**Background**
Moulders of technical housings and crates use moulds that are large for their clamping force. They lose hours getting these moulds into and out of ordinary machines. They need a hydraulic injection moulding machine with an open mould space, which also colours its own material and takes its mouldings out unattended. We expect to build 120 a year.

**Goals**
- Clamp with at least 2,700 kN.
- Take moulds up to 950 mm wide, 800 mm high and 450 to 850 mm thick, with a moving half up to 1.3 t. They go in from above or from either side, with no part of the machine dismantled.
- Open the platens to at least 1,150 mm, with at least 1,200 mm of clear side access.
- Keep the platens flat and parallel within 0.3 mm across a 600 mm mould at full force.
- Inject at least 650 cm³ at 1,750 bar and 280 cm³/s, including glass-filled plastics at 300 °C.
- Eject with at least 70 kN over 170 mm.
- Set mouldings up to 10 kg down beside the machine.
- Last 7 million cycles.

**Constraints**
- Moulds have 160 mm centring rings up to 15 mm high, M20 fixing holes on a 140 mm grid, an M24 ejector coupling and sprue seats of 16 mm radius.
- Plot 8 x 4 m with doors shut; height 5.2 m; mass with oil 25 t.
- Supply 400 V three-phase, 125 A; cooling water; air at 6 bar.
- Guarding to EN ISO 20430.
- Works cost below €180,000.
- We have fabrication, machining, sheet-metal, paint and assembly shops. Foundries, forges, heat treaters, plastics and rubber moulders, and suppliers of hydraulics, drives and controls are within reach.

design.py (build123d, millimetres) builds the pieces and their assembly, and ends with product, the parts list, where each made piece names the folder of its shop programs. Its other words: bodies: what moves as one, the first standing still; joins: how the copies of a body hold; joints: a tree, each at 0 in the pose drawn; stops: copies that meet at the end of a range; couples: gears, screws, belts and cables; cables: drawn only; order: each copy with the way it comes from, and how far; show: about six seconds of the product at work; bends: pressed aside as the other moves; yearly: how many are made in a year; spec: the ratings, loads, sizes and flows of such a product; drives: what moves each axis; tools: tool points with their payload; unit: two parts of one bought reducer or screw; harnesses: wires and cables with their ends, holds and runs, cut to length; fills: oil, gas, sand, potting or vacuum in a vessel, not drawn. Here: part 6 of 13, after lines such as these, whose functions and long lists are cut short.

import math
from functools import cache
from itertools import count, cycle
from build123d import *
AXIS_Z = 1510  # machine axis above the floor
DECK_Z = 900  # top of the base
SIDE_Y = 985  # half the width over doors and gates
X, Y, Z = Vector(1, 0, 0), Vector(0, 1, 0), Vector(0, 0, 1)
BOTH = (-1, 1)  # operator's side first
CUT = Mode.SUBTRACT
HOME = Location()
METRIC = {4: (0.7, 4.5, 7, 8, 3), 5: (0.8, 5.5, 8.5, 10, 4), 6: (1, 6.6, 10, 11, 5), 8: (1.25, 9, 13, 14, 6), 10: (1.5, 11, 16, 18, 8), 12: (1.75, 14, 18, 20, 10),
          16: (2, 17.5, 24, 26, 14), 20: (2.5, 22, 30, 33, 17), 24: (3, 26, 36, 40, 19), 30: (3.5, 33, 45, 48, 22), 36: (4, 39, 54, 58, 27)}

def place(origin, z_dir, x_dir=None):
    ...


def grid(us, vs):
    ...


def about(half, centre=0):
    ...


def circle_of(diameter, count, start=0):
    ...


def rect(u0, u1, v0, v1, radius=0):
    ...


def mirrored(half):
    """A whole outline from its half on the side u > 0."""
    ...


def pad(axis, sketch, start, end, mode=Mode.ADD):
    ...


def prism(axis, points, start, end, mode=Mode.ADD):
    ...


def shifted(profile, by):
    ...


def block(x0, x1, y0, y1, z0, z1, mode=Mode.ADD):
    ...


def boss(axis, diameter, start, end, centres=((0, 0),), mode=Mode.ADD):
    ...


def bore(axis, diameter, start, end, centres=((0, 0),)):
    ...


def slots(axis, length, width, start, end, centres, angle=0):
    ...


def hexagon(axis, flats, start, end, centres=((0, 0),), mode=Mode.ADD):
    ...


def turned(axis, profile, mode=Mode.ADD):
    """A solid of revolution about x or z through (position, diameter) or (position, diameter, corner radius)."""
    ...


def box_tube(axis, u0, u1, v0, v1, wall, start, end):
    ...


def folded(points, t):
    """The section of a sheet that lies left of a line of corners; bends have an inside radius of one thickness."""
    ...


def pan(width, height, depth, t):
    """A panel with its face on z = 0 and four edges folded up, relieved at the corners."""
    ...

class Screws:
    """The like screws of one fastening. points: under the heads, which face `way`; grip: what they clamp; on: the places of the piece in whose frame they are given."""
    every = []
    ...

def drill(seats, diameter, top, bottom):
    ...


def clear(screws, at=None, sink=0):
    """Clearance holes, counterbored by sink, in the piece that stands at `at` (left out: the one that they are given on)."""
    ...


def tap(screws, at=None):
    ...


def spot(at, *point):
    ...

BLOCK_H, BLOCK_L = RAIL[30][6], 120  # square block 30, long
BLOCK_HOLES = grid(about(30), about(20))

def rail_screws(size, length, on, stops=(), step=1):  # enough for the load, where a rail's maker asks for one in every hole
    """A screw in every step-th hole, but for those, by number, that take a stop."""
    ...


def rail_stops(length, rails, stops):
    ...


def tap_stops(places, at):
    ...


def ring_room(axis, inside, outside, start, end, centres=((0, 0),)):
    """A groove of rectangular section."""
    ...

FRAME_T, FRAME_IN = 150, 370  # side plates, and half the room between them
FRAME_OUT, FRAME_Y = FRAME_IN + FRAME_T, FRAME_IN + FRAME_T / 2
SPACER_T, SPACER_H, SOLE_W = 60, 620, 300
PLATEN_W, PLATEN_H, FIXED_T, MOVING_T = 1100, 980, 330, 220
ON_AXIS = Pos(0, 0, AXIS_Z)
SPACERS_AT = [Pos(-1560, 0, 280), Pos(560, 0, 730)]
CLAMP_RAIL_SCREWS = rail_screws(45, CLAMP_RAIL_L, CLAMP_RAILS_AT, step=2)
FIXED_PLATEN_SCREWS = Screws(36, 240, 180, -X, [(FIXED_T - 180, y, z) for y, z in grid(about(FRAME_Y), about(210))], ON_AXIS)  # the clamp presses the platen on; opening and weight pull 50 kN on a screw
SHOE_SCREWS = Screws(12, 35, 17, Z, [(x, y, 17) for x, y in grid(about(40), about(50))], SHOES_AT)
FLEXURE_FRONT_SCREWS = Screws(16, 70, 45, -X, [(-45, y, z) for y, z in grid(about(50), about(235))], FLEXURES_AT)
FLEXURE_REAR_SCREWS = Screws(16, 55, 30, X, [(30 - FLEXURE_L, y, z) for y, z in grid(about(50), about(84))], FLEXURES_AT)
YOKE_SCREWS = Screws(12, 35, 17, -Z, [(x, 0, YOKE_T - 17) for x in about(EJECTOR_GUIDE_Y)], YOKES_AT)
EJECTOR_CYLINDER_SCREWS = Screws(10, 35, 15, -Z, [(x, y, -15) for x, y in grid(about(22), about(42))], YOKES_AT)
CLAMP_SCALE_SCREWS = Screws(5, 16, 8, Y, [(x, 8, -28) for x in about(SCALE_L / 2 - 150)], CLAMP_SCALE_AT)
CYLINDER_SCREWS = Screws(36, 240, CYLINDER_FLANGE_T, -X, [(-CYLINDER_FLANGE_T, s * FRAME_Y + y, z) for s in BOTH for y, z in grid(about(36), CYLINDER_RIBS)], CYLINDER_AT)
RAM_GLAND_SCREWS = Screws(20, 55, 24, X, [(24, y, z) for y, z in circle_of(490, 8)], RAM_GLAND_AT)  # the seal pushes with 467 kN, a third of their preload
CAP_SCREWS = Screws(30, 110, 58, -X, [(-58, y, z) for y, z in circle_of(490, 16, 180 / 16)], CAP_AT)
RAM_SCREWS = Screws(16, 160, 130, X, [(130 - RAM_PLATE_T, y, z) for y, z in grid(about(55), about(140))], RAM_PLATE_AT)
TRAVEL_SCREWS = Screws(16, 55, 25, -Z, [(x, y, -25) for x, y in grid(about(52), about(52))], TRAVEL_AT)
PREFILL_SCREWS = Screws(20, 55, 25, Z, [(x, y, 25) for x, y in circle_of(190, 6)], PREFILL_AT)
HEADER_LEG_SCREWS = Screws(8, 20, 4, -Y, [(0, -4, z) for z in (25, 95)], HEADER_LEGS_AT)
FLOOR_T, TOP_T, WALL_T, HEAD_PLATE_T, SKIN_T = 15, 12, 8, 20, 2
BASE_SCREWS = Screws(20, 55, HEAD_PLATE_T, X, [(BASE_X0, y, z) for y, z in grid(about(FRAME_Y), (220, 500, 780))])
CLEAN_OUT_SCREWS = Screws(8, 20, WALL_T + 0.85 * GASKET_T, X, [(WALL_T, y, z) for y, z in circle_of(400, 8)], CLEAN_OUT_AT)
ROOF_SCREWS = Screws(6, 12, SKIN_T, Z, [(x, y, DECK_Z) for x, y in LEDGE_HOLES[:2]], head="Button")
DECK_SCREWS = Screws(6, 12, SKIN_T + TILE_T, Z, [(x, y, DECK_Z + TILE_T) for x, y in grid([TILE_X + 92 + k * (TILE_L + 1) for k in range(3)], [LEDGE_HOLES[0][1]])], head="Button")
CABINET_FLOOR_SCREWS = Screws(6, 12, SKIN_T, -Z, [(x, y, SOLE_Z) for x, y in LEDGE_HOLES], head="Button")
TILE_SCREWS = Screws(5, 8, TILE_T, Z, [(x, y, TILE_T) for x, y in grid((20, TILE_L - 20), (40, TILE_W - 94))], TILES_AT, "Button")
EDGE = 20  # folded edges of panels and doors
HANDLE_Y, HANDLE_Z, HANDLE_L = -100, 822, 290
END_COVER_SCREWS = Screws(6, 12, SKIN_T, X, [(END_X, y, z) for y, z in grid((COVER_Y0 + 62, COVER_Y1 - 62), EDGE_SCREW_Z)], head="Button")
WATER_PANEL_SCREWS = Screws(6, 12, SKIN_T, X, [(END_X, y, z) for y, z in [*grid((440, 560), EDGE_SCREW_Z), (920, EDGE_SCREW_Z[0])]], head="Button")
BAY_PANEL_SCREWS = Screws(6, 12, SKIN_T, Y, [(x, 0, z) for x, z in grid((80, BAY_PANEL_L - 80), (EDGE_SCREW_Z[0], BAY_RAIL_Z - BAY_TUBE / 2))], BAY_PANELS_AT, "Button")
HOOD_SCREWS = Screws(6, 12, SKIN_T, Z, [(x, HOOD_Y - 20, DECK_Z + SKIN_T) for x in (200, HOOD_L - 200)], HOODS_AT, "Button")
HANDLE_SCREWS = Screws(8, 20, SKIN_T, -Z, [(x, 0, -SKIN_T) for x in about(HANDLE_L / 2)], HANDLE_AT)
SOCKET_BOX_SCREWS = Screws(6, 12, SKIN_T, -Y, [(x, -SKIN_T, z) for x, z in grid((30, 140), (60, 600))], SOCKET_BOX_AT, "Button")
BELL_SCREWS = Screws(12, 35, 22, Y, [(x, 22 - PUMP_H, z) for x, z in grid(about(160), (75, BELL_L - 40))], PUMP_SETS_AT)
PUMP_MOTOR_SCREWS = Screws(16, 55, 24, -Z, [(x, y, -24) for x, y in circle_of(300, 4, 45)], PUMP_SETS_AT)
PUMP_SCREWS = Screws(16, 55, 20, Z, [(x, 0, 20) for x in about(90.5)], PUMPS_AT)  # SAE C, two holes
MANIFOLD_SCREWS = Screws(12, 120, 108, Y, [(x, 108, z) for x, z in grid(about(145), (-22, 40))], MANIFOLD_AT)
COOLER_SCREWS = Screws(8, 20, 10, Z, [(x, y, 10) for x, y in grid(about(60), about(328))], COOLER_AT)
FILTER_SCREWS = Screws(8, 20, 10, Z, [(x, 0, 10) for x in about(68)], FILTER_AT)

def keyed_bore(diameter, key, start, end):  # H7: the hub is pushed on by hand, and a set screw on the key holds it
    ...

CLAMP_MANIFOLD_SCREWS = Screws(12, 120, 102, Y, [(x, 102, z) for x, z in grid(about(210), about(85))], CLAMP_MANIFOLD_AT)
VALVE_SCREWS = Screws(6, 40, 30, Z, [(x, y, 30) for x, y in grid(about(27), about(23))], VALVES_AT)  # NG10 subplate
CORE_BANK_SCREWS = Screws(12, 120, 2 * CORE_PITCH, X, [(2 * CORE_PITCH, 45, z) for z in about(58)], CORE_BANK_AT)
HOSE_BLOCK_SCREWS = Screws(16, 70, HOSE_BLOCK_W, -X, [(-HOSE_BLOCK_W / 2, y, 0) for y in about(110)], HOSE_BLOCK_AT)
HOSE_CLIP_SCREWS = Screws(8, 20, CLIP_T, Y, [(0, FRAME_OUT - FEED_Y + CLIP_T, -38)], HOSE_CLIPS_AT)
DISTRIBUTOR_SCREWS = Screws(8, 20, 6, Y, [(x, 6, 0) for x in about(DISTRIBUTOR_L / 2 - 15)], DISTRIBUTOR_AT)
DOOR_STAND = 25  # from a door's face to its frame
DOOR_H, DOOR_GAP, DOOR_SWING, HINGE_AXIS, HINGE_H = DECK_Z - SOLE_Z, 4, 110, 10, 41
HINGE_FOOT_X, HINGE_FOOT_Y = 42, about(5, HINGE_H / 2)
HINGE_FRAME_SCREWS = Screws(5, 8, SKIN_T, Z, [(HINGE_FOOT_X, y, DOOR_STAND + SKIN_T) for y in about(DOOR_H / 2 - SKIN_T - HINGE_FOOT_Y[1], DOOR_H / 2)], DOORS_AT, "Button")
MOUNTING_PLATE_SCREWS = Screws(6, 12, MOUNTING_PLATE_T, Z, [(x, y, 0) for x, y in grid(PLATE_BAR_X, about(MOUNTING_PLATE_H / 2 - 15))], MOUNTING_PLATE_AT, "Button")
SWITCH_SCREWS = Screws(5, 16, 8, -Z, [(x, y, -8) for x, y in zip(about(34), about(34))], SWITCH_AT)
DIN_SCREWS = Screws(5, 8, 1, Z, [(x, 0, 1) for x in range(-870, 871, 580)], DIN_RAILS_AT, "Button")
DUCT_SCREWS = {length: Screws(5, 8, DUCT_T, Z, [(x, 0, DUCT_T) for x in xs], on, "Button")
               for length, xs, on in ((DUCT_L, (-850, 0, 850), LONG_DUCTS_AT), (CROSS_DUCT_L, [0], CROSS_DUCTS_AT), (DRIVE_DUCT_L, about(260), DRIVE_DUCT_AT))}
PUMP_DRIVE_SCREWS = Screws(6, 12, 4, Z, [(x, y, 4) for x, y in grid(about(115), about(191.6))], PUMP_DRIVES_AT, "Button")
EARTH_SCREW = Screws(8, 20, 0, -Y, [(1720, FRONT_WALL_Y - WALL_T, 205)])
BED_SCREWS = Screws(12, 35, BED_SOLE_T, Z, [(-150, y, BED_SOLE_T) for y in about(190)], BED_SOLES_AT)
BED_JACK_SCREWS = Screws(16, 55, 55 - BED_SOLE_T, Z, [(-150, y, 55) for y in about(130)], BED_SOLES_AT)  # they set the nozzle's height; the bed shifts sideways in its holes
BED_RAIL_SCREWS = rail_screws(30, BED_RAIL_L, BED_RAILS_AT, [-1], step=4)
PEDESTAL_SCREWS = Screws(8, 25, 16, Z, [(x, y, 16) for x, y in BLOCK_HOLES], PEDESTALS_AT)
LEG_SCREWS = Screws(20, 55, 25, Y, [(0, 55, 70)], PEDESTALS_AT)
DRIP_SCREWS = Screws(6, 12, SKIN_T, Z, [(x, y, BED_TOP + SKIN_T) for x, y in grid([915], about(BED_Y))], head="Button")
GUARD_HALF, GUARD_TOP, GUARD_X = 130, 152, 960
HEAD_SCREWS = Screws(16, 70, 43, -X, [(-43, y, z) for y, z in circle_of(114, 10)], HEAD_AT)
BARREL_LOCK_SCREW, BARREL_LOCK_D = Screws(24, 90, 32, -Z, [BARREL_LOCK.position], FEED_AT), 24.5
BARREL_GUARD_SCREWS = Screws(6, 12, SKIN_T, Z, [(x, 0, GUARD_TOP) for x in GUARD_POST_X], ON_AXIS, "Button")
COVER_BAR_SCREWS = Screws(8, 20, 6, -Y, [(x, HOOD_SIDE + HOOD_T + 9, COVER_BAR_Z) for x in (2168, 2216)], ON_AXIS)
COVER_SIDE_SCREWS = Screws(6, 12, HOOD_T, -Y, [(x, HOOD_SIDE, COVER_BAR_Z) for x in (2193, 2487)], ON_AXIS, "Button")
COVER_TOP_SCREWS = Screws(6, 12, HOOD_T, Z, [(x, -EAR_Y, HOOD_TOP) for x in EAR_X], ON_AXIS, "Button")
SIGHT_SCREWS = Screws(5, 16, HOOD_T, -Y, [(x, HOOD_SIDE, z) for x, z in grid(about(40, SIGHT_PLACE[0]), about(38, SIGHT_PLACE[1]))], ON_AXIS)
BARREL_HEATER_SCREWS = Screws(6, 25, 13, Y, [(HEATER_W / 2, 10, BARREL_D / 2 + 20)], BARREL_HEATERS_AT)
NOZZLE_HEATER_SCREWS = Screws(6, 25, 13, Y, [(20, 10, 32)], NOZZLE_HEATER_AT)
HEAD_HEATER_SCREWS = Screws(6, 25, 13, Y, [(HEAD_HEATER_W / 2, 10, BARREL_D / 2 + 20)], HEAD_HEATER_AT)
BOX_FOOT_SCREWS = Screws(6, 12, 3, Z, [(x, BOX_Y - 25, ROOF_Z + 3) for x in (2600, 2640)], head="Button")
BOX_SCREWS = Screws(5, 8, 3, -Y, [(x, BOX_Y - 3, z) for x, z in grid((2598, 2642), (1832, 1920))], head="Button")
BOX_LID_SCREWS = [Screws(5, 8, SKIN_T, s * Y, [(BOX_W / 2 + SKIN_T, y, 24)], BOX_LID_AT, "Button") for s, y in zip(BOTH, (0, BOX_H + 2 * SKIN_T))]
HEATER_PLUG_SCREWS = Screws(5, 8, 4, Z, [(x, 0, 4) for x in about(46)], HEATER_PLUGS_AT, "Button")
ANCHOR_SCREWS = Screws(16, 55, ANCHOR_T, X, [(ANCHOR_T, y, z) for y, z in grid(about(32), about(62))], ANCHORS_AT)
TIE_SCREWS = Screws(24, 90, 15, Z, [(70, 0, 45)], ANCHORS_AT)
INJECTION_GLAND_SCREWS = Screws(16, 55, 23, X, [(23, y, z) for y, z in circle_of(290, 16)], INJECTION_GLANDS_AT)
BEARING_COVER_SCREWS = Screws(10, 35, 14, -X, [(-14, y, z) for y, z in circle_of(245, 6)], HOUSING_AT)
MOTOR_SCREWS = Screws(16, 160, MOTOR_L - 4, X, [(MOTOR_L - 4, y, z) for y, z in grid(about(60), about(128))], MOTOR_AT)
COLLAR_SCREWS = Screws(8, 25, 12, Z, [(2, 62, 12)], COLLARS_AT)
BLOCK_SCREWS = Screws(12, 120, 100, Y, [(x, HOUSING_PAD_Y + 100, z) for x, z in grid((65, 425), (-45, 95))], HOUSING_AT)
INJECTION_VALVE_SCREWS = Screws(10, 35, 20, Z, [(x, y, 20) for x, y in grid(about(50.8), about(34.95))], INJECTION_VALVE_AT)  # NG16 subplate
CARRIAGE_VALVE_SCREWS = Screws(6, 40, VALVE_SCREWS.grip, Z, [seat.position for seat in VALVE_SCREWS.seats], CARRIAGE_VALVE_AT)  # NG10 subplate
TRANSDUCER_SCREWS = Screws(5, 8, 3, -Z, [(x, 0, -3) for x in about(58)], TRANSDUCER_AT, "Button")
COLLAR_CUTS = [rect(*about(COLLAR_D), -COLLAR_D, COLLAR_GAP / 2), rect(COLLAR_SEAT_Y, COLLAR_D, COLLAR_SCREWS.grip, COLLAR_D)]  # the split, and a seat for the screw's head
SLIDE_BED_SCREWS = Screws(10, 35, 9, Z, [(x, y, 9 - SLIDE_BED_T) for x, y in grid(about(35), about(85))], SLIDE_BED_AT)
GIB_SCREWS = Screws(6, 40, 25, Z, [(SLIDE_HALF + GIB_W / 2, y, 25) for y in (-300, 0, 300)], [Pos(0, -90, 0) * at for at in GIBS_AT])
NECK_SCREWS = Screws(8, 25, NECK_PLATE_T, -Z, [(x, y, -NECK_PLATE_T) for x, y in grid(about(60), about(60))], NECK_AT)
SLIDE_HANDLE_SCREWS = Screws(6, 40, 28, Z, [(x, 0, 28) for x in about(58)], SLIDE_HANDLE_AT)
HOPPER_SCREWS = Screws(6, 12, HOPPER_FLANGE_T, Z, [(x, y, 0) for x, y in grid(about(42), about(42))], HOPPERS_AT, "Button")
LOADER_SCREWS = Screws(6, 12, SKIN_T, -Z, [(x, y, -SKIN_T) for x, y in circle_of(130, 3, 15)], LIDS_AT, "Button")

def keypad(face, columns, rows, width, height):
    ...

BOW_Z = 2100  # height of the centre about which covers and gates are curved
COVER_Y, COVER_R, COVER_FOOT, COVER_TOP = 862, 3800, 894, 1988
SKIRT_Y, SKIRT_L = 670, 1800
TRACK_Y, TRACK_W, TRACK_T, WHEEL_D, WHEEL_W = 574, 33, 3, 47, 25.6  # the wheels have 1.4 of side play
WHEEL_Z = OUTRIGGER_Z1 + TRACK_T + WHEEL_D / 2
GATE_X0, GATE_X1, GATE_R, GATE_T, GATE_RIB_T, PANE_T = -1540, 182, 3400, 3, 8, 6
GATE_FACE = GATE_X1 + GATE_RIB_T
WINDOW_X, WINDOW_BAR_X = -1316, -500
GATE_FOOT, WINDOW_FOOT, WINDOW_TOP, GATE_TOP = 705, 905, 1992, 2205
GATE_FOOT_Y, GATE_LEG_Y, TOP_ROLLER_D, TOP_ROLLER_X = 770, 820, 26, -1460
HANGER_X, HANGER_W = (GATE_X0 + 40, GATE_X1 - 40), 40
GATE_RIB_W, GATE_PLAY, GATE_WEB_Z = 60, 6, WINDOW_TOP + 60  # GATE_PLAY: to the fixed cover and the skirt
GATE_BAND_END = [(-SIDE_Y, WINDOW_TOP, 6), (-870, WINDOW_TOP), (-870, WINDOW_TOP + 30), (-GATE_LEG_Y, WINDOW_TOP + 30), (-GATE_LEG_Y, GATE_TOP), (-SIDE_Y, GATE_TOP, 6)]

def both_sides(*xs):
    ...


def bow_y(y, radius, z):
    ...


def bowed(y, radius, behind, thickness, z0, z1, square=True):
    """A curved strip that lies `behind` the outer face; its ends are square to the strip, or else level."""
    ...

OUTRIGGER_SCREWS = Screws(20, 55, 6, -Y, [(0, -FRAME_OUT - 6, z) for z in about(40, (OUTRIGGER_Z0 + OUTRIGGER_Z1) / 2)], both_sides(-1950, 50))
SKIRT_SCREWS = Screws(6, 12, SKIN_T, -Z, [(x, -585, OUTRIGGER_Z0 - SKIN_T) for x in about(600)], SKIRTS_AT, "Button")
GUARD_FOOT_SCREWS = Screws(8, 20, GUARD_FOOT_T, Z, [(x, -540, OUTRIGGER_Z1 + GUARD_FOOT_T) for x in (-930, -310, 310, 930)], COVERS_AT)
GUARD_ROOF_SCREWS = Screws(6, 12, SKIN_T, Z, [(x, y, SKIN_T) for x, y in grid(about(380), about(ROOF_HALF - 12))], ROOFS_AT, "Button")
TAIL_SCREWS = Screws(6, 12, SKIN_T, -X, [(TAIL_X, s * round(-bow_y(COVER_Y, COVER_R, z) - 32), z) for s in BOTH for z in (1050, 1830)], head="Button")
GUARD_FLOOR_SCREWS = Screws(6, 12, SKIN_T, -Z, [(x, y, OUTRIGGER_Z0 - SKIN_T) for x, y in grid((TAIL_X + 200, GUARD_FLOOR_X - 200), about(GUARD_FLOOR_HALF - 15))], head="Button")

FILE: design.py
def make_gate_end_plate():  # it closes the bands' ends and the step to the fixed cover
    faces = about(GATE_RIB_T / 2)
    with BuildPart() as plate:
        pad("x", bowed(SIDE_Y, GATE_R, 0, 200, WINDOW_FOOT, WINDOW_TOP + 10, square=False), *faces)
        pad("x", bowed(COVER_Y, COVER_R, -GATE_PLAY, 200, COVER_FOOT - 50, BOW_Z), *faces, CUT)
        prism("x", [(-GATE_FOOT_Y, GATE_FOOT, 6), (-SKIRT_Y - GATE_PLAY, GATE_FOOT), (-SKIRT_Y - GATE_PLAY, WINDOW_FOOT), (-GATE_FOOT_Y, WINDOW_FOOT)], *faces)
        prism("x", GATE_BAND_END, *faces)
    return plate.part


def make_gate_stile():
    with BuildPart() as stile:
        pad("x", bowed(SIDE_Y, GATE_R, PANE_T - GATE_T, GATE_T, WINDOW_FOOT + 1, WINDOW_TOP - 1), *about((WINDOW_X - GATE_X0) / 2))
    return stile.part


def make_gate_pane():
    with BuildPart() as pane:
        pad("x", bowed(SIDE_Y, GATE_R, 0, PANE_T, WINDOW_FOOT + 1, WINDOW_TOP - 1), *about((GATE_X1 - WINDOW_X) / 2))
    return pane.part


def make_gate_hanger():
    with BuildPart() as hanger:
        block(*about(HANGER_W / 2), GATE_T - GATE_FOOT_Y, -TRACK_Y - 19, *about(10, WHEEL_Z))
        bore("y", 12, -TRACK_Y - 45, -TRACK_Y - 19, [(0, WHEEL_Z)])
    return hanger.part


def make_gate_wheel():
    with BuildPart() as wheel:
        turned("z", [(-39, 12), (-19, 12), (-19, 18), (-WHEEL_W / 2, 18), (-WHEEL_W / 2, WHEEL_D, 3.5), (WHEEL_W / 2, WHEEL_D, 3.5)])
    return wheel.part


def make_top_roller():
    with BuildPart() as roller:
        turned("z", [(-10, 10), (0, 10), (0, 17), (10, 17), (10, TOP_ROLLER_D, 1), (26, TOP_ROLLER_D, 1)])
    return roller.part


# ---------------------------------------------------------------- Columns, top beam, purge guard and controls

COLUMN_X0, COLUMN_X1, COLUMN_Y, COLUMN_T, COLUMN_TOP = 215, 520, 935, 3, 2030
CAP_Y, CAP_TOP, CAP_D, HEAD_COVER_Z, TOP_PLATE_T = 957, 2228, 92, 1708, 6
WALL_Y, WALL_X = 770, 860
BEAM_X0, BEAM_X1, BEAM_HALF, BEAM_Z0, BEAM_Z1 = 336, 690, 861, COLUMN_TOP + TOP_PLATE_T, 2235
BEAM_LIP = 75  # it hangs behind the fixed platen and shuts the gap to the mould space
CAP_W = COLUMN_X1 - COLUMN_X0 + 2 * SKIN_T
PURGE_HALF, PURGE_TOP, PURGE_FOOT, PURGE_X0, PURGE_X1 = 230, 262, -135, 700, 850
PURGE_TRAY_X, PURGE_TRAY_L, PURGE_TRAY_HALF = FIXED_T + 5, 380, FRAME_IN - 10
PANEL_W, PANEL_H, PANEL_T, KNOB_PLACE = 310, 650, 40, (45, -272)
PANEL_HOLE = (372, 1150)

CAPS_AT = [place((COLUMN_X1 + SKIN_T, -CAP_Y, BEAM_Z0), Y, -X), place((COLUMN_X0 - SKIN_T, CAP_Y, BEAM_Z0), -Y, X)]
TOP_PLATES_AT = [Pos(0, 0, COLUMN_TOP), place((0, 0, BEAM_Z0), -Z, X)]
BEACON_AT = Pos(350, -910, CAP_TOP)
PURGE_TRAY_AT = Pos(PURGE_TRAY_X, -PURGE_TRAY_HALF, SPACERS_AT[1].position.Z + SPACER_H)
PANEL_AT = place((475, -COLUMN_Y, 1255), -Y, X)
PENDANT_AT = place((640, -WALL_Y, 1440), -Y, X)
STOP_BUTTON_PLACES = [(-70, 282, PANEL_T), (55, 95, 80)]  # on the panel and on the pendant
SWITCH_HEAD, GATE_TONGUE_Z = 78, 1300
GATE_TONGUE_Y = round(-bow_y(SIDE_Y, GATE_R, GATE_TONGUE_Z) - 22)
GATE_SWITCHES_AT = [place((COLUMN_X0 + COLUMN_T, s * GATE_TONGUE_Y, GATE_TONGUE_Z - SWITCH_HEAD), X, Z) for s in BOTH]
GATE_SENSOR_D, GATE_SENSOR_Z, GATE_SENSOR_GAP, GATE_SENSOR_TAIL = 18, 1450, 4, 45  # it sees the shut gate's end plate
GATE_SENSORS_AT = [place((COLUMN_X0 + COLUMN_T, s * round(-bow_y(SIDE_Y, GATE_R, GATE_SENSOR_Z) - PANE_T - GATE_RIB_W / 2), GATE_SENSOR_Z), X) for s in BOTH]
COLUMN_LEG_Y, COLUMN_LEG_W = FRAME_OUT + 150, 120  # the rear column's leg shuts the way into the fence, and leaves the hoses theirs
COLUMN_SCREWS = Screws(10, 35, COLUMN_T, -Y, [(0, -PLATEN_W / 2 - COLUMN_T, z) for z in (1200, 1820)], both_sides(260))
TOP_BEAM_SCREWS = Screws(6, 12, TOP_PLATE_T, -Z, [(x, y, COLUMN_TOP) for x, y in grid((420, 620), about(730))], head="Button")
PURGE_SCREWS = Screws(8, 20, SKIN_T, X, [(FIXED_T + SKIN_T, y, PURGE_TOP + 22) for y in about(150)], ON_AXIS)
PURGE_SHIELD_SCREWS = Screws(5, 8, SKIN_T, -Y, [(0, -PURGE_HALF - SKIN_T, AXIS_Z + z) for z in (-80, 200)], both_sides(PURGE_X0 + 25), "Button")
PURGE_TRAY_SCREWS = Screws(6, 12, SKIN_T, Z, [(SPACERS_AT[1].position.X + SPACER_T / 2 - PURGE_TRAY_X, y, SKIN_T) for y in about(PURGE_TRAY_HALF - 18, PURGE_TRAY_HALF)], PURGE_TRAY_AT, "Button")
PANEL_SCREWS = Screws(6, 12, COLUMN_T, -Z, [(x, y, -COLUMN_T) for x, y in grid((-125, 10), about(250))], PANEL_AT, "Button")
PENDANT_SCREWS = Screws(6, 12, COLUMN_T, -Z, [(0, y, -COLUMN_T) for y in about(35)], PENDANT_AT, "Button")


def column(s):
    corners = [(290, PLATEN_W / 2), (COLUMN_X0, PLATEN_W / 2), (COLUMN_X0, COLUMN_Y), (COLUMN_X1, COLUMN_Y), (COLUMN_X1, WALL_Y - COLUMN_T)]
    prism("z", folded([(x, s * y) for x, y in corners[::-s]], COLUMN_T), DECK_Z, COLUMN_TOP)
    clear(COLUMN_SCREWS, HOME)
    tap(GATE_SWITCH_SCREWS, HOME)
    slots("x", 30, 8, COLUMN_X0, COLUMN_X0 + COLUMN_T, [(at.position.Y, GATE_TONGUE_Z) for at in GATE_SWITCHES_AT], 90)  # for the gate's tongue
    drill(GATE_SENSORS_AT, GATE_SENSOR_D, 0, -COLUMN_T)


def make_front_column():
    with BuildPart() as front:
        column(-1)
        clear(PANEL_SCREWS, HOME)
        bore("y", 50, -COLUMN_Y, COLUMN_T - COLUMN_Y, [PANEL_HOLE])  # for the panel's cables
    return front.part


def make_rear_column():
    with BuildPart() as rear:
        column(1)
        prism("z", folded([(COLUMN_X1, COLUMN_LEG_Y), (COLUMN_X1, COLUMN_Y), (COLUMN_X1 - COLUMN_LEG_W, COLUMN_Y)], COLUMN_T), FENCE_FOOT, DECK_Z)
        tap(FENCE_TIE_SCREWS)
        tap(WALL_PANE_SCREWS)
        clear(AIR_UNIT_SCREWS, HOME)
        drill([REAR_STOP_AT], 22.5, 0, -COLUMN_T)
    return rear.part


def make_column_top_plate():
    x0, x1 = COLUMN_X0 - SKIN_T, COLUMN_X1 + SKIN_T
    with BuildPart() as plate:
        prism("z", [(x0, -CAP_Y), (x1, -CAP_Y), (x1, -BEAM_HALF), (BEAM_X1, -BEAM_HALF), (BEAM_X1, -700), (x0, -700)], 0, TOP_PLATE_T)
        clear(TOP_BEAM_SCREWS, TOP_PLATES_AT[0])
        bore("z", BEACON_HOLE, 0, TOP_PLATE_T, [tuple(BEACON_AT.position)[:2]])
        BEAM_ENTRIES[0].cut(TOP_PLATES_AT[0])
    return plate.part

def make_column_head_cover():
    with BuildPart() as cover:
        prism("z", folded(mirrored([(CAP_W / 2, CAP_D - CAP_Y), (CAP_W / 2, -CAP_Y)])[::-1], SKIN_T), HEAD_COVER_Z, COLUMN_TOP)
    return cover.part


def make_column_cap():  # either column may carry the beacon
    with BuildPart() as cap:
        pan(CAP_W, CAP_TOP - BEAM_Z0, CAP_D, SKIN_T)
        drill([CAPS_AT[0].inverse() * BEACON_AT], 22.5, 0, -SKIN_T)
        drill([CAPS_AT[0].inverse() * BEACON_AT], BEACON_HOLE, 0, BEAM_Z0 - CAP_TOP)
    return cap.part


def make_side_wall():
    with BuildPart() as wall:
        prism("z", folded([(COLUMN_X1, -WALL_Y), (WALL_X, -WALL_Y), (WALL_X, 50 - WALL_Y)], COLUMN_T), DECK_Z, COLUMN_TOP)
        clear(PENDANT_SCREWS, HOME)
        tap_mounts(TIE_MOUNTS_AT[9:])
    return wall.part


def make_side_sill():
    with BuildPart() as sill:
        prism("x", [(0, 0), (192, 0), (192, 167), (145, 167), (145, 50), (0, 50)], 0, COLUMN_T)
    return sill.part


def make_notice_box():
    with BuildPart() as box:
        pan(WALL_X - COLUMN_X1 - COLUMN_T, COLUMN_TOP - HEAD_COVER_Z, 88, SKIN_T)
    return box.part


def make_top_beam():
    with BuildPart() as beam:
        prism("y", folded([(BEAM_X0, BEAM_Z0 - BEAM_LIP), (BEAM_X0, BEAM_Z0), (BEAM_X1, BEAM_Z0), (BEAM_X1, BEAM_Z1), (BEAM_X1 - 120, BEAM_Z1)], COLUMN_T), *about(BEAM_HALF))
        for s in BOTH:
            block(BEAM_X0 - COLUMN_T, BEAM_X0 + 2 * COLUMN_T, s * (PLATEN_W / 2 - 5), s * BEAM_HALF, BEAM_Z0 - BEAM_LIP, BEAM_Z0 + COLUMN_T, CUT)
        tap(TOP_BEAM_SCREWS)
        for row in (*BEAM_ENTRIES, *FLOOR_COMBS, BEAM_COMB):
            row.cut()
    return beam.part


def make_top_beam_end():
    with BuildPart() as end:
        prism("y", rect(BEAM_X0, BEAM_X1, BEAM_Z0, BEAM_Z1, 2 * COLUMN_T), *about(COLUMN_T / 2))
    return end.part


def make_purge_tunnel():
    with BuildPart() as tunnel:
        prism("x", folded(mirrored([(PURGE_HALF, PURGE_FOOT), (PURGE_HALF, PURGE_TOP)]), SKIN_T), FIXED_T + 4.5, PURGE_X1 - 5)
        prism("y", folded([(FIXED_T, PURGE_TOP + 40), (FIXED_T, PURGE_TOP - SKIN_T), (FIXED_T + 30, PURGE_TOP - SKIN_T)], SKIN_T), *about(190))
        clear(PURGE_SCREWS)
        tap(PURGE_SHIELD_SCREWS, ON_AXIS)
    return tunnel.part


def make_purge_shield():
    half = PURGE_HALF + SKIN_T
    with BuildPart() as shield:
        prism("z", folded([(PURGE_X0, -half), (PURGE_X1, -half), (PURGE_X1, half), (PURGE_X0, half)], SKIN_T), PURGE_FOOT, PURGE_TOP + 3)
        block(PURGE_X1 - SKIN_T, PURGE_X1, -GUARD_HALF - 10, GUARD_HALF + 85, PURGE_FOOT, GUARD_TOP + 10, CUT)  # wider behind, for the heaters' leads
        prism("x", rect(*about(35), GUARD_TOP, GUARD_TOP + 32, 6), PURGE_X1 - SKIN_T, PURGE_X1, CUT)  # for the barrel guard's screws
        clear(PURGE_SHIELD_SCREWS, ON_AXIS)
    return shield.part


def make_purge_tray():  # the tunnel's floor; it draws out under the barrel
    with BuildPart() as tray:
        pan(PURGE_TRAY_L, 2 * PURGE_TRAY_HALF, EDGE, SKIN_T)
        clear(PURGE_TRAY_SCREWS)
    return tray.part


def make_touch_panel():
    with BuildPart() as panel:
        prism("z", rect(*about(PANEL_W / 2), *about(PANEL_H / 2), 12), 0, PANEL_T)
        chamfer(panel.edges().group_by(Axis.Z)[-1], 3)
        boss("z", 12, PANEL_T, PANEL_T + 20, [KNOB_PLACE])
        keypad(Pos(0, 0, PANEL_T), about(22, -95), about(14, KNOB_PLACE[1]), 32, 20)
        keypad(Pos(0, 0, PANEL_T), [105], about(16, STOP_BUTTON_PLACES[0][1]), 32, 20)
        drill([Pos(STOP_BUTTON_PLACES[0])], 22, 0, -20)
        tap(PANEL_SCREWS)
    return panel.part


def make_panel_knob():
    with BuildPart() as knob:
        turned("z", [(0, 84), (4, 84), (4, 56), (32, 52, 4)])
        bore("z", 12, 0, 21)
    return knob.part


REAR_STOP_AT = place((420, COLUMN_Y, 1350), Y)  # at the rear gate, inside the robot's fence
STOP_BUTTONS_AT = [*[at * Pos(p) for at, p in zip((PANEL_AT, PENDANT_AT), STOP_BUTTON_PLACES)], REAR_STOP_AT]


def make_stop_collar():
    with BuildPart() as collar:
        turned("z", [(-16, 22), (0, 22), (0, 48), (4, 48), (14, 36)])
    return collar.part


def make_stop_button():
    with BuildPart() as button:
        turned("z", [(14, 24), (20, 24), (20, 38), (34, 36, 6)])
    return button.part


def make_robot_pendant():
    with BuildPart() as pendant:
        block(-45, 45, -60, 60, 0, 35)
        prism("z", mirrored([(85, -128, 20), (108, 10, 200), (95, 128, 25)]), 35, 80)
        drill([Pos(STOP_BUTTON_PLACES[1])], 22, 0, -20)
        prism("z", rect(-70, 45, -100, 60, 4), 77, 80, CUT)  # screen
        keypad(Pos(0, 0, 80), [64], range(-90, 51, 20), 22, 14)
        tap(PENDANT_SCREWS)
    return pendant.part


def make_beacon_base():
    with BuildPart() as base:
        turned("z", [(-14, 22), (0, 22), (0, 70), (42, 70)])
    return base.part


def make_beacon_lamp():
    with BuildPart() as lamp:
        turned("z", [(42, 70), (118, 70, 6)])
        for z in (54, 108):  # seams of collar and cap
            ring_room("z", 68, 72, z, z + 1.5)
    return lamp.part


# ---------------------------------------------------------------- Guard wall and fence round the robot's drop zone

POST_W, POST_D, POST_H, POST_FOOT_T = 120, 60, 2108, 8
FENCE_Y0, FENCE_Y1, FENCE_X0, FENCE_BAY = 1430, 2200, -1860, 1130
WALL_TOP, WALL_HEAD_Z, FENCE_FOOT = 2560, 1900, 150
FENCE_SCREW_Z = (450, 1600)
FENCE_DOOR_W, FENCE_DOOR_H = FENCE_BAY, 1850
FENCE_RAIL_L = FENCE_BAY - POST_W
FLOOR_ANCHORS, FLOOR_ANCHOR_D = grid([0], about(52)), 12  # holes for the anchors that are set on site
FILLER_X, FILLER_Y, FILLER_T, FILLER_LIP, FILLER_GAP = FENCE_X0 + 10, FENCE_Y1 - FENCE_DOOR_W, 3, 50, 30
FILLER_TONGUE_Z, FILLER_TOP = (90, 180), FENCE_FOOT + FENCE_DOOR_H

POSTS_AT = [Pos(x, y, 0) for x, y in [(COLUMN_X1 - POST_W / 2, FENCE_Y0 + POST_D / 2), *[(COLUMN_X1 - POST_W / 2 - k * FENCE_BAY, FENCE_Y1 - POST_D / 2) for k in range(3)],
                                      (FENCE_X0 + POST_W / 2, FENCE_Y1 - FENCE_DOOR_W + POST_D / 2)]]
FENCE_PANES_AT = [place((COLUMN_X1 - POST_W / 2 - (k + 0.5) * FENCE_BAY, FENCE_Y1, 0), Y, -X) for k in range(2)]
FENCE_DOOR_AT = place((FENCE_X0 - DOOR_STAND, FENCE_Y1, FENCE_FOOT + FENCE_DOOR_H), X, -Y)
FENCE_HINGES_AT = [FENCE_DOOR_AT * Pos(0, y, 0) for y in (SKIN_T, FENCE_DOOR_H - SKIN_T - HINGE_H)]
FENCE_HANDLE_AT = FENCE_DOOR_AT * place((FENCE_DOOR_W - 90, 950, 0), -Z, Y)
DOOR_SWITCHES_AT = [*GATE_SWITCHES_AT, POSTS_AT[4] * place((-POST_W / 2 + 25, POST_D / 2, 1400), Y, Z)]
TONGUES_AT = [*[place((GATE_FACE, s * GATE_TONGUE_Y, GATE_TONGUE_Z), X, Z) for s in BOTH], place((FENCE_X0 - DOOR_STAND + SKIN_T, *tuple(spot(DOOR_SWITCHES_AT[2], SWITCH_HEAD, 0, 20))[1:]), X, Z)]
GATE_SWITCH_SCREWS = Screws(5, 16, 11, Z, [(x, 0, 11) for x in (-80, 50)], DOOR_SWITCHES_AT)
FENCE_TIE_SCREWS = Screws(6, 12, 6, X, [(COLUMN_X1 + 6, y, z) for y, z in grid((850, FENCE_Y0 + POST_D / 2), [1940])], head="Button")
WALL_PANE_SCREWS = Screws(6, 12, PANE_T, X, [(COLUMN_X1 + PANE_T, y, z) for y, z in [(850, FENCE_SCREW_Z[0]), (850, 1300), *grid((FENCE_Y0 + POST_D / 2, FENCE_Y1 - POST_D / 2), FENCE_SCREW_Z)]], head="Button")
FENCE_PANE_SCREWS = Screws(6, 12, PANE_T, Z, [(x, z, PANE_T) for x, z in grid(about(FENCE_BAY / 2 - 30), FENCE_SCREW_Z)], FENCE_PANES_AT, "Button")
FILLER_FRAME_SCREWS = Screws(6, 12, FILLER_T, Y, [(FILLER_X + 30, FRAME_OUT + FILLER_T, z) for z in about(25, sum(FILLER_TONGUE_Z) / 2)], head="Button")
FILLER_POST_SCREWS = Screws(6, 12, FILLER_T, -Y, [(FILLER_X + 30, FILLER_Y - FILLER_T, z) for z in range(200, FILLER_TOP, 825)], head="Button")
FENCE_HINGE_SCREWS = Screws(5, 8, 3, Z, [(HINGE_FOOT_X, y, DOOR_STAND + 3) for y in about(FENCE_DOOR_H / 2 - SKIN_T - HINGE_FOOT_Y[1], FENCE_DOOR_H / 2)], FENCE_DOOR_AT, "Button")
FENCE_HANDLE_SCREWS = Screws(8, 20, SKIN_T, -Z, [(x, 0, -SKIN_T) for x in about(HANDLE_L / 2)], FENCE_HANDLE_AT)


def make_fence_post():  # drilled alike for every place
    with BuildPart() as post:
        box_tube("z", *about(POST_W / 2), *about(POST_D / 2), 3, POST_FOOT_T, POST_H)
        for at, screws in grid(POSTS_AT, (FENCE_TIE_SCREWS, WALL_PANE_SCREWS, FENCE_PANE_SCREWS, GATE_SWITCH_SCREWS, FILLER_POST_SCREWS)):
            tap(screws, at)
        clear(FENCE_HINGE_SCREWS, POSTS_AT[3], sink=POST_W)
    return post.part


def make_post_foot():
    with BuildPart() as foot:
        prism("z", rect(*about(80), *about(72), 10), 0, POST_FOOT_T)
        bore("z", METRIC[FLOOR_ANCHOR_D][1], 0, POST_FOOT_T, FLOOR_ANCHORS)
    return foot.part


def make_fence_rail(length):
    with BuildPart() as rail:
        box_tube("x", -20, 20, POST_H - 50, POST_H - 10, 3, 0, length)
    return rail.part


def make_wall_head_panel():
    with BuildPart() as panel:
        pan(FENCE_Y1 - FENCE_Y0 - 2 * POST_D, POST_H - WALL_HEAD_Z - 4, 40, SKIN_T)
    return panel.part


def make_wall_top_panel():
    with BuildPart() as panel:
        pan(FENCE_Y1 - FENCE_Y0, WALL_TOP - POST_H, POST_W, SKIN_T)
    return panel.part


def make_fence_tie():
    with BuildPart() as tie:
        block(COLUMN_X1, COLUMN_X1 + 6, 820, FENCE_Y0 + POST_D, *about(30, 1940))
        clear(FENCE_TIE_SCREWS)
    return tie.part


def make_fence_filler():  # shuts the way between the door's post and the machine, and clears the valves and the sliding gate
    edge = [(FILLER_GAP - bow_y(SIDE_Y, GATE_R, z), z) for z in (1260, 1620, FILLER_TOP)]
    notch = [(FRAME_OUT, FILLER_TONGUE_Z[1]), (GATE_FOOT_Y + FILLER_GAP, FILLER_TONGUE_Z[1], 60), (GATE_FOOT_Y + FILLER_GAP, WINDOW_FOOT), *edge, (FRAME_OUT, FILLER_TOP)]
    with BuildPart() as filler:
        prism("z", folded([(FILLER_X + FILLER_LIP, FILLER_Y), (FILLER_X, FILLER_Y), (FILLER_X, FRAME_OUT), (FILLER_X + FILLER_LIP, FRAME_OUT)], FILLER_T), FILLER_TONGUE_Z[0], FILLER_TOP)
        prism("x", notch, FILLER_X, FILLER_X + FILLER_LIP, CUT)
        clear(FILLER_FRAME_SCREWS)
        clear(FILLER_POST_SCREWS)
    return filler.part


def make_wall_pane():
    with BuildPart() as pane:
        block(COLUMN_X1, COLUMN_X1 + PANE_T, 820, FENCE_Y1, FENCE_FOOT, WALL_HEAD_Z)
        clear(WALL_PANE_SCREWS)
    return pane.part


def make_fence_pane():
    with BuildPart() as pane:
        block(*about(FENCE_BAY / 2 - 5), FENCE_FOOT, FENCE_FOOT + FENCE_DOOR_H, 0, PANE_T)
        clear(FENCE_PANE_SCREWS)
    return pane.part


def make_fence_door():
    with BuildPart() as door:
        pan(FENCE_DOOR_W, FENCE_DOOR_H, EDGE, SKIN_T)
        prism("z", rect(150, FENCE_DOOR_W - 150, 150, FENCE_DOOR_H - 150, 40), 0, SKIN_T, CUT)
        clear(FENCE_HANDLE_SCREWS, FENCE_DOOR_AT)
    return door.part


def make_fence_door_pane():
    with BuildPart() as pane:
        block(125, FENCE_DOOR_W - 125, 125, FENCE_DOOR_H - 125, SKIN_T, SKIN_T + PANE_T)
    return pane.part


def make_door_switch():  # its head takes the tongue from behind or from the side
    with BuildPart() as switch:
        prism("z", rect(-95, 95, -20, 20, 4), 0, 40)
        block(*about(9.5, SWITCH_HEAD), -3, 3, 0, 30, CUT)
        block(*about(9.5, SWITCH_HEAD), -20, 10, 17, 23, CUT)
        clear(GATE_SWITCH_SCREWS, sink=40)
    return switch.part


def make_gate_sensor():  # with its lock nut
    nose = GATE_FACE + GATE_SENSOR_GAP - COLUMN_X0 - COLUMN_T
    with BuildPart() as barrel:
        turned("z", [(nose, GATE_SENSOR_D), (30, GATE_SENSOR_D), (30, 12), (GATE_SENSOR_TAIL, 12)])
        hexagon("z", 24, 0, 4)
    return barrel.part


def make_switch_tongue():  # welded on, so that it cannot be taken off to cheat the switch
    with BuildPart() as tongue:
        prism("z", rect(-20, 20, -8, 8, 3), 0, 3)
        prism("y", [(-8, 3), (8, 3), (8, 52, 4), (-8, 52, 4)], -1.5, 1.5)
        block(-4, 4, -1.5, 1.5, 38, 46, CUT)
    return tongue.part


# ---------------------------------------------------------------- Take-out robot

STAND_Z, STAND_X0, STAND_X1, STAND_Y0, STAND_Y1, STAND_T, PLATE_T = AXIS_Z + PLATEN_H / 2, 120, 290, -270, 260, 10, 20
GIRDER_X, GIRDER_Z, GIRDER_W, GIRDER_H, GIRDER_Y0, GIRDER_L = 178, 2725, 156, 172, -370, 2660  # the traverse beam; the reach arm has its section
TRACK_GAUGE, RACK_W, PINION_D = 120, 20, 40
RACK_OFF = -16  # the rack's middle from the middle between the rails
PINION_OFF = RACK_OFF + (RACK_W + PINION_D) / 2 + 0.2
PINION_END, PINION_SCREW_L = PLATE_T + BLOCK_H - 2, 6
PINION_SCREW_SEAT = place((0, 11.5 + PINION_SCREW_L, PINION_END - 28), Y)
TRAVERSE_RAIL_L, TRAVERSE_STOPS, TRAVERSE_BLOCK_Y, TRAVERSE_MOTOR_Y = 2630, (5, -1), (1780, 2140), 1990
ROBOT_HEAD_X, ROBOT_HEAD_Y0, ROBOT_HEAD_Y1, ROBOT_HEAD_Z0, ROBOT_HEAD_Z1 = 520, 1330, 2245, 2812, 3125
TRIM_Y = (1370, 1655, 1702)
REACH_X0, REACH_L, REACH_Y, REACH_RAIL_L = -1260, 1650, 1720, 1250
LIFT_X, LIFT_W, LIFT_D, LIFT_Z0, LIFT_RAIL_Z, LIFT_RAIL_L = -220, 100, 80, 2640, 2750, 1650
REACH_BLOCK_X, REACH_MOTOR_X = (LIFT_X - 260, LIFT_X + 100), LIFT_X - 130
LIFT_BLOCK_Z, LIFT_MOTOR_Z, LIFT_RAIL_X, LIFT_RACK_X = (2880, 3190), 3200, LIFT_X - 25, LIFT_X + 22
GRIP_Z, CUP_H, CUP_TAIL, GEARBOX_SEAT, ROBOT_MOTOR_L = 2430, 45, 22, 80, 240
WRIST_R, WRIST_NOSE, WRIST_YOKE, WRIST_FACE, WRIST_SHAFT = 40, 60, 85, 102, 30  # the wrist turns the cups from the mould's face to the floor
GIRDER_TOP = GIRDER_Z + GIRDER_H
CARRIAGE_TOP = GIRDER_TOP + BLOCK_H + PLATE_T
REACH_Z = CARRIAGE_TOP + GIRDER_W / 2
CROSS_Y = REACH_Y - BLOCK_H - PLATE_T  # the cross plate's face toward the lift arm
LIFT_Y = CROSS_Y - BLOCK_H  # the lift arm's face that carries its rail
RACK_L = {"traverse": 2000, "reach": 1250, "lift": 1250}

GIRDER_AT = place((GIRDER_X, GIRDER_Y0, GIRDER_TOP), Z, Y)  # x along the beam, z = 0 its rail face
REACH_AT = place((REACH_X0, REACH_Y, REACH_Z), -Y, X)
LIFT_AT = place((LIFT_X, LIFT_Y, LIFT_Z0), Y, Z)
GIRDER_ENDS_AT = [Pos(GIRDER_X, y, GIRDER_Z) for y in (GIRDER_Y0 - 12, GIRDER_Y0 + GIRDER_L)]
TRAVERSE_RAILS_AT = [GIRDER_AT * Pos(10, y, 0) for y in about(-TRACK_GAUGE / 2)]
REACH_RAILS_AT = [REACH_AT * Pos(10, y, 0) for y in about(TRACK_GAUGE / 2)]
LIFT_RAIL_AT = place((LIFT_RAIL_X, LIFT_Y, LIFT_RAIL_Z), Y, Z)
TRAVERSE_BLOCKS_AT = [place((x, y, GIRDER_TOP), Z, Y) for y in TRAVERSE_BLOCK_Y for x in about(TRACK_GAUGE / 2, GIRDER_X)]
REACH_BLOCKS_AT = [place((x, REACH_Y, z), -Y, X) for x in REACH_BLOCK_X for z in about(TRACK_GAUGE / 2, REACH_Z)]
LIFT_BLOCKS_AT = [place((LIFT_RAIL_X, LIFT_Y, z), Y, Z) for z in LIFT_BLOCK_Z]
RACKS_AT = {"traverse": place((GIRDER_X + RACK_OFF, 220, GIRDER_TOP), Z, Y), "reach": REACH_AT * Pos(10, RACK_OFF, 0), "lift": place((LIFT_RACK_X, LIFT_Y, 3120), Y, Z)}
ROBOT_MOTORS_AT = [place((GIRDER_X + PINION_OFF, TRAVERSE_MOTOR_Y, CARRIAGE_TOP), -Z, X), place((REACH_MOTOR_X, CROSS_Y, REACH_Z + PINION_OFF), Y, X),
                   place((LIFT_RACK_X - RACK_OFF + PINION_OFF, CROSS_Y + PLATE_T, LIFT_MOTOR_Z), -Y, X)]
ROBOT_HEAD_AT = place((ROBOT_HEAD_X, ROBOT_HEAD_Y1, ROBOT_HEAD_Z0), -X, -Y)
WRIST_AT = place((LIFT_X - LIFT_W / 2, LIFT_Y - LIFT_D / 2, GRIP_Z), -X, -Y)
GRIPPER_AT = WRIST_AT * Pos(0, 0, WRIST_FACE)
CUPS = grid(about(110), about(75))
CUP_PORTS = [place((s * WRIST_YOKE / 2, y, WRIST_R - 5), s * X) for s, y in grid(BOTH, about(12))]  # the vacuum comes through the wrist's shaft
STAND_SCREWS = Screws(16, 55, PLATE_T, Z, [(x, y, STAND_Z + PLATE_T) for x, y in grid((100, 280), about(310))])
GIRDER_SCREWS = Screws(10, 35, PLATE_T, -Z, [(x, y, GIRDER_Z - PLATE_T) for x, y in grid((150, 225), (-295, 900))])
GIRDER_END_SCREWS = [Screws(8, 25, 12, s * Y, [(x, 6 + 6 * s, z) for x, z in grid(about(GIRDER_W / 2 - 13), (13, GIRDER_H - 13))[::2 + s]], at) for s, at in zip(BOTH, GIRDER_ENDS_AT)]
TRAVERSE_RAIL_SCREWS = [rail_screws(30, TRAVERSE_RAIL_L, TRAVERSE_RAILS_AT[0], TRAVERSE_STOPS, step=4), rail_screws(30, TRAVERSE_RAIL_L, TRAVERSE_RAILS_AT[1], step=4)]
REACH_RAIL_SCREWS = [rail_screws(30, REACH_RAIL_L, REACH_RAILS_AT[0], (0, -1), step=4), rail_screws(30, REACH_RAIL_L, REACH_RAILS_AT[1], step=4)]
LIFT_RAIL_SCREWS = rail_screws(30, LIFT_RAIL_L, LIFT_RAIL_AT, (0, -1), step=4)
TRAVERSE_STOPS_AT = rail_stops(TRAVERSE_RAIL_L, TRAVERSE_RAILS_AT[:1], TRAVERSE_STOPS)
REACH_STOPS_AT = rail_stops(REACH_RAIL_L, REACH_RAILS_AT[:1], (0, -1))
LIFT_STOPS_AT = rail_stops(LIFT_RAIL_L, [LIFT_RAIL_AT], (0, -1))
TRAVERSE_BLOCK_SCREWS, REACH_BLOCK_SCREWS, LIFT_BLOCK_SCREWS = (Screws(8, 20, 11, Z, [(x, y, BLOCK_H + 11) for x, y in BLOCK_HOLES], on) for on in (TRAVERSE_BLOCKS_AT, REACH_BLOCKS_AT, LIFT_BLOCKS_AT))
RACK_SCREWS = {axis: Screws(6, 25, 13, Z, [(x, 0, 13) for x in range(60, RACK_L[axis], (RACK_L[axis] - 120) // (RACK_L[axis] // 500))], at) for axis, at in RACKS_AT.items()}
ROBOT_MOTOR_SCREWS = Screws(6, 25, 12, -Z, [(x, y, -12) for x, y in circle_of(100, 4, 45)], ROBOT_MOTORS_AT)  # planetary square 90
REACH_ARM_SCREWS = Screws(10, 35, PLATE_T, -Z, [(x, y, CARRIAGE_TOP - PLATE_T) for x, y in grid((72, 340), (REACH_Y + 50, REACH_Y + 125))])
ROBOT_HEAD_SCREWS = [Screws(6, 12, SKIN_T, s * Y, [(x, y, CARRIAGE_TOP - PLATE_T / 2) for x in (300, 375)], head="Button") for s, y in zip(BOTH, (ROBOT_HEAD_Y0, ROBOT_HEAD_Y1))]

TRIM_SCREWS = Screws(5, 8, SKIN_T, -X, [(ROBOT_HEAD_X - SKIN_T, y, z) for y, z in ((TRIM_Y[0] + 40, ROBOT_HEAD_Z1 - 35), (TRIM_Y[1] + 24, 2880))], head="Button")
WRIST_SCREWS = Screws(8, 20, 10, Z, [(x, y, 10) for x, y in grid(about(18), (235, 295))], WRIST_AT)
GRIPPER_SCREWS = Screws(8, 20, 10, Z, [(0, y, 10) for y in about(22)], GRIPPER_AT)


def make_stand_foot():
    with BuildPart() as foot:
        prism("z", rect(70, 315, -340, 340, 10), STAND_Z, STAND_Z + PLATE_T)
        clear(STAND_SCREWS)
    return foot.part


def make_stand_side():
    low, high = STAND_Z + PLATE_T, GIRDER_Z - PLATE_T
    with BuildPart() as side:
        prism("x", [(STAND_Y0, low), (STAND_Y1, low), (STAND_Y1, 2315), (960, high - 20), (960, high), (STAND_Y0, high)], 0, STAND_T)
        ROBOT_ENTRY.cut(Pos(STAND_X0, 0, 0))
    return side.part


def make_stand_web():
    with BuildPart() as web:
        block(STAND_X0 + STAND_T, STAND_X1 - STAND_T, 0, STAND_T, STAND_Z + PLATE_T, GIRDER_Z - PLATE_T)
    return web.part


def make_stand_rib():
    with BuildPart() as rib:
        prism("y", [(0, 0), (25, 0), (10, 560), (0, 560)], 0, STAND_T)
    return rib.part


def make_stand_head():
    with BuildPart() as head:
        prism("z", rect(100, STAND_X1 + 5, -315, 975, 8), GIRDER_Z - PLATE_T, GIRDER_Z)
        clear(GIRDER_SCREWS)
    return head.part


GIRDER_SECTION = [*rect(*about(GIRDER_W / 2), -GIRDER_H, 0, 2),  # ribbed on the side that shows
                  *[(deep - GIRDER_W / 2, 12 * (3.5 - k) - GIRDER_H / 2 + edge) for k in range(8) for deep, edge in ((0, 3), (4, 3), (4, -3), (0, -3))]]
GIRDER_HOLLOW = rect(*about(GIRDER_W / 2 - 16), 18 - GIRDER_H, -18, 20)
LIFT_L, LIFT_SECTION, LIFT_HOLLOW = LIFT_RAIL_Z + LIFT_RAIL_L - LIFT_Z0, rect(*about(LIFT_W / 2), -LIFT_D, 0, 3), rect(*about(LIFT_W / 2 - 10), 5 - LIFT_D, -16, 6)


def girder(length, section=GIRDER_SECTION, hollow=GIRDER_HOLLOW):
    prism("x", section, 0, length)
    prism("x", hollow, 0, length, CUT)


def make_traverse_beam():
    with BuildPart() as beam:
        girder(GIRDER_L)
        for screws in (*TRAVERSE_RAIL_SCREWS, RACK_SCREWS["traverse"], GIRDER_SCREWS, *GIRDER_END_SCREWS, TRAVERSE_TRAY_SCREWS):
            tap(screws, GIRDER_AT)
        tap_stops(TRAVERSE_STOPS_AT, GIRDER_AT)
    return beam.part


def make_beam_end_plate():
    with BuildPart() as plate:
        prism("y", [(-158, 0, 6), (GIRDER_W / 2, 0), (GIRDER_W / 2, GIRDER_H), (-70, GIRDER_H, 8), (-70, 240, 6), (-158, 240, 6)], 0, 12)
        prism("y", rect(-60, 35, 85, 150, 15), 0, 12, CUT)
        slots("y", 100, 34, 0, 12, [(-12, 45)])
        clear(GIRDER_END_SCREWS[0])
    return plate.part


def make_rack(axis):
    with BuildPart() as rack:
        block(0, RACK_L[axis], *about(RACK_W / 2), 0, RACK_W)
        clear(RACK_SCREWS[axis], sink=RACK_W)
    return rack.part


def make_pinion():
    with BuildPart() as pinion:
        turned("z", shifted([(-36, 36), (-RACK_W, 36), (-RACK_W, PINION_D), (0, PINION_D)], PINION_END))
        keyed_bore(20, 6, 0, PINION_END)
        drill([PINION_SCREW_SEAT], 5, 1, -PINION_SCREW_L)
    return pinion.part


def make_robot_motor_case():
    with BuildPart() as case:
        prism("z", rect(-45, 45, -45, 45, 6), -12, 0)
        boss("z", GEARBOX_SEAT - 0.05, -100, 5)
        prism("z", rect(-40, 40, -40, 40, 30), -ROBOT_MOTOR_L, -100)
        bore("z", 20.1, -80, 5)
        clear(ROBOT_MOTOR_SCREWS)
    return case.part


def make_traverse_plate():
    with BuildPart() as plate:
        block(55, 400, ROBOT_HEAD_Y0 + SKIN_T, ROBOT_HEAD_Y1 - SKIN_T, CARRIAGE_TOP - PLATE_T, CARRIAGE_TOP)
        prism("z", rect(0, 270, 0, REACH_Y - 18, 20), CARRIAGE_TOP - PLATE_T, CARRIAGE_TOP, CUT)
        drill(ROBOT_MOTORS_AT[:1], GEARBOX_SEAT, PLATE_T, 0)
        clear(TRAVERSE_BLOCK_SCREWS, HOME, sink=PLATE_T)
        clear(REACH_ARM_SCREWS)
        for screws in (ROBOT_MOTOR_SCREWS, TRAVERSE_TOW_SCREWS, *ROBOT_HEAD_SCREWS):
            tap(screws, HOME)
    return plate.part


def make_robot_head_cover():
    width = ROBOT_HEAD_Y1 - ROBOT_HEAD_Y0
    with BuildPart() as cover:
        pan(width, ROBOT_HEAD_Z1 - ROBOT_HEAD_Z0, 245, SKIN_T)
        slots("z", 65, 12, 0, SKIN_T, grid([width - 92], range(110, 210, 30)))
        for screws in ROBOT_HEAD_SCREWS:
            clear(screws, ROBOT_HEAD_AT)
        clear(TRIM_SCREWS, ROBOT_HEAD_AT)
    return cover.part
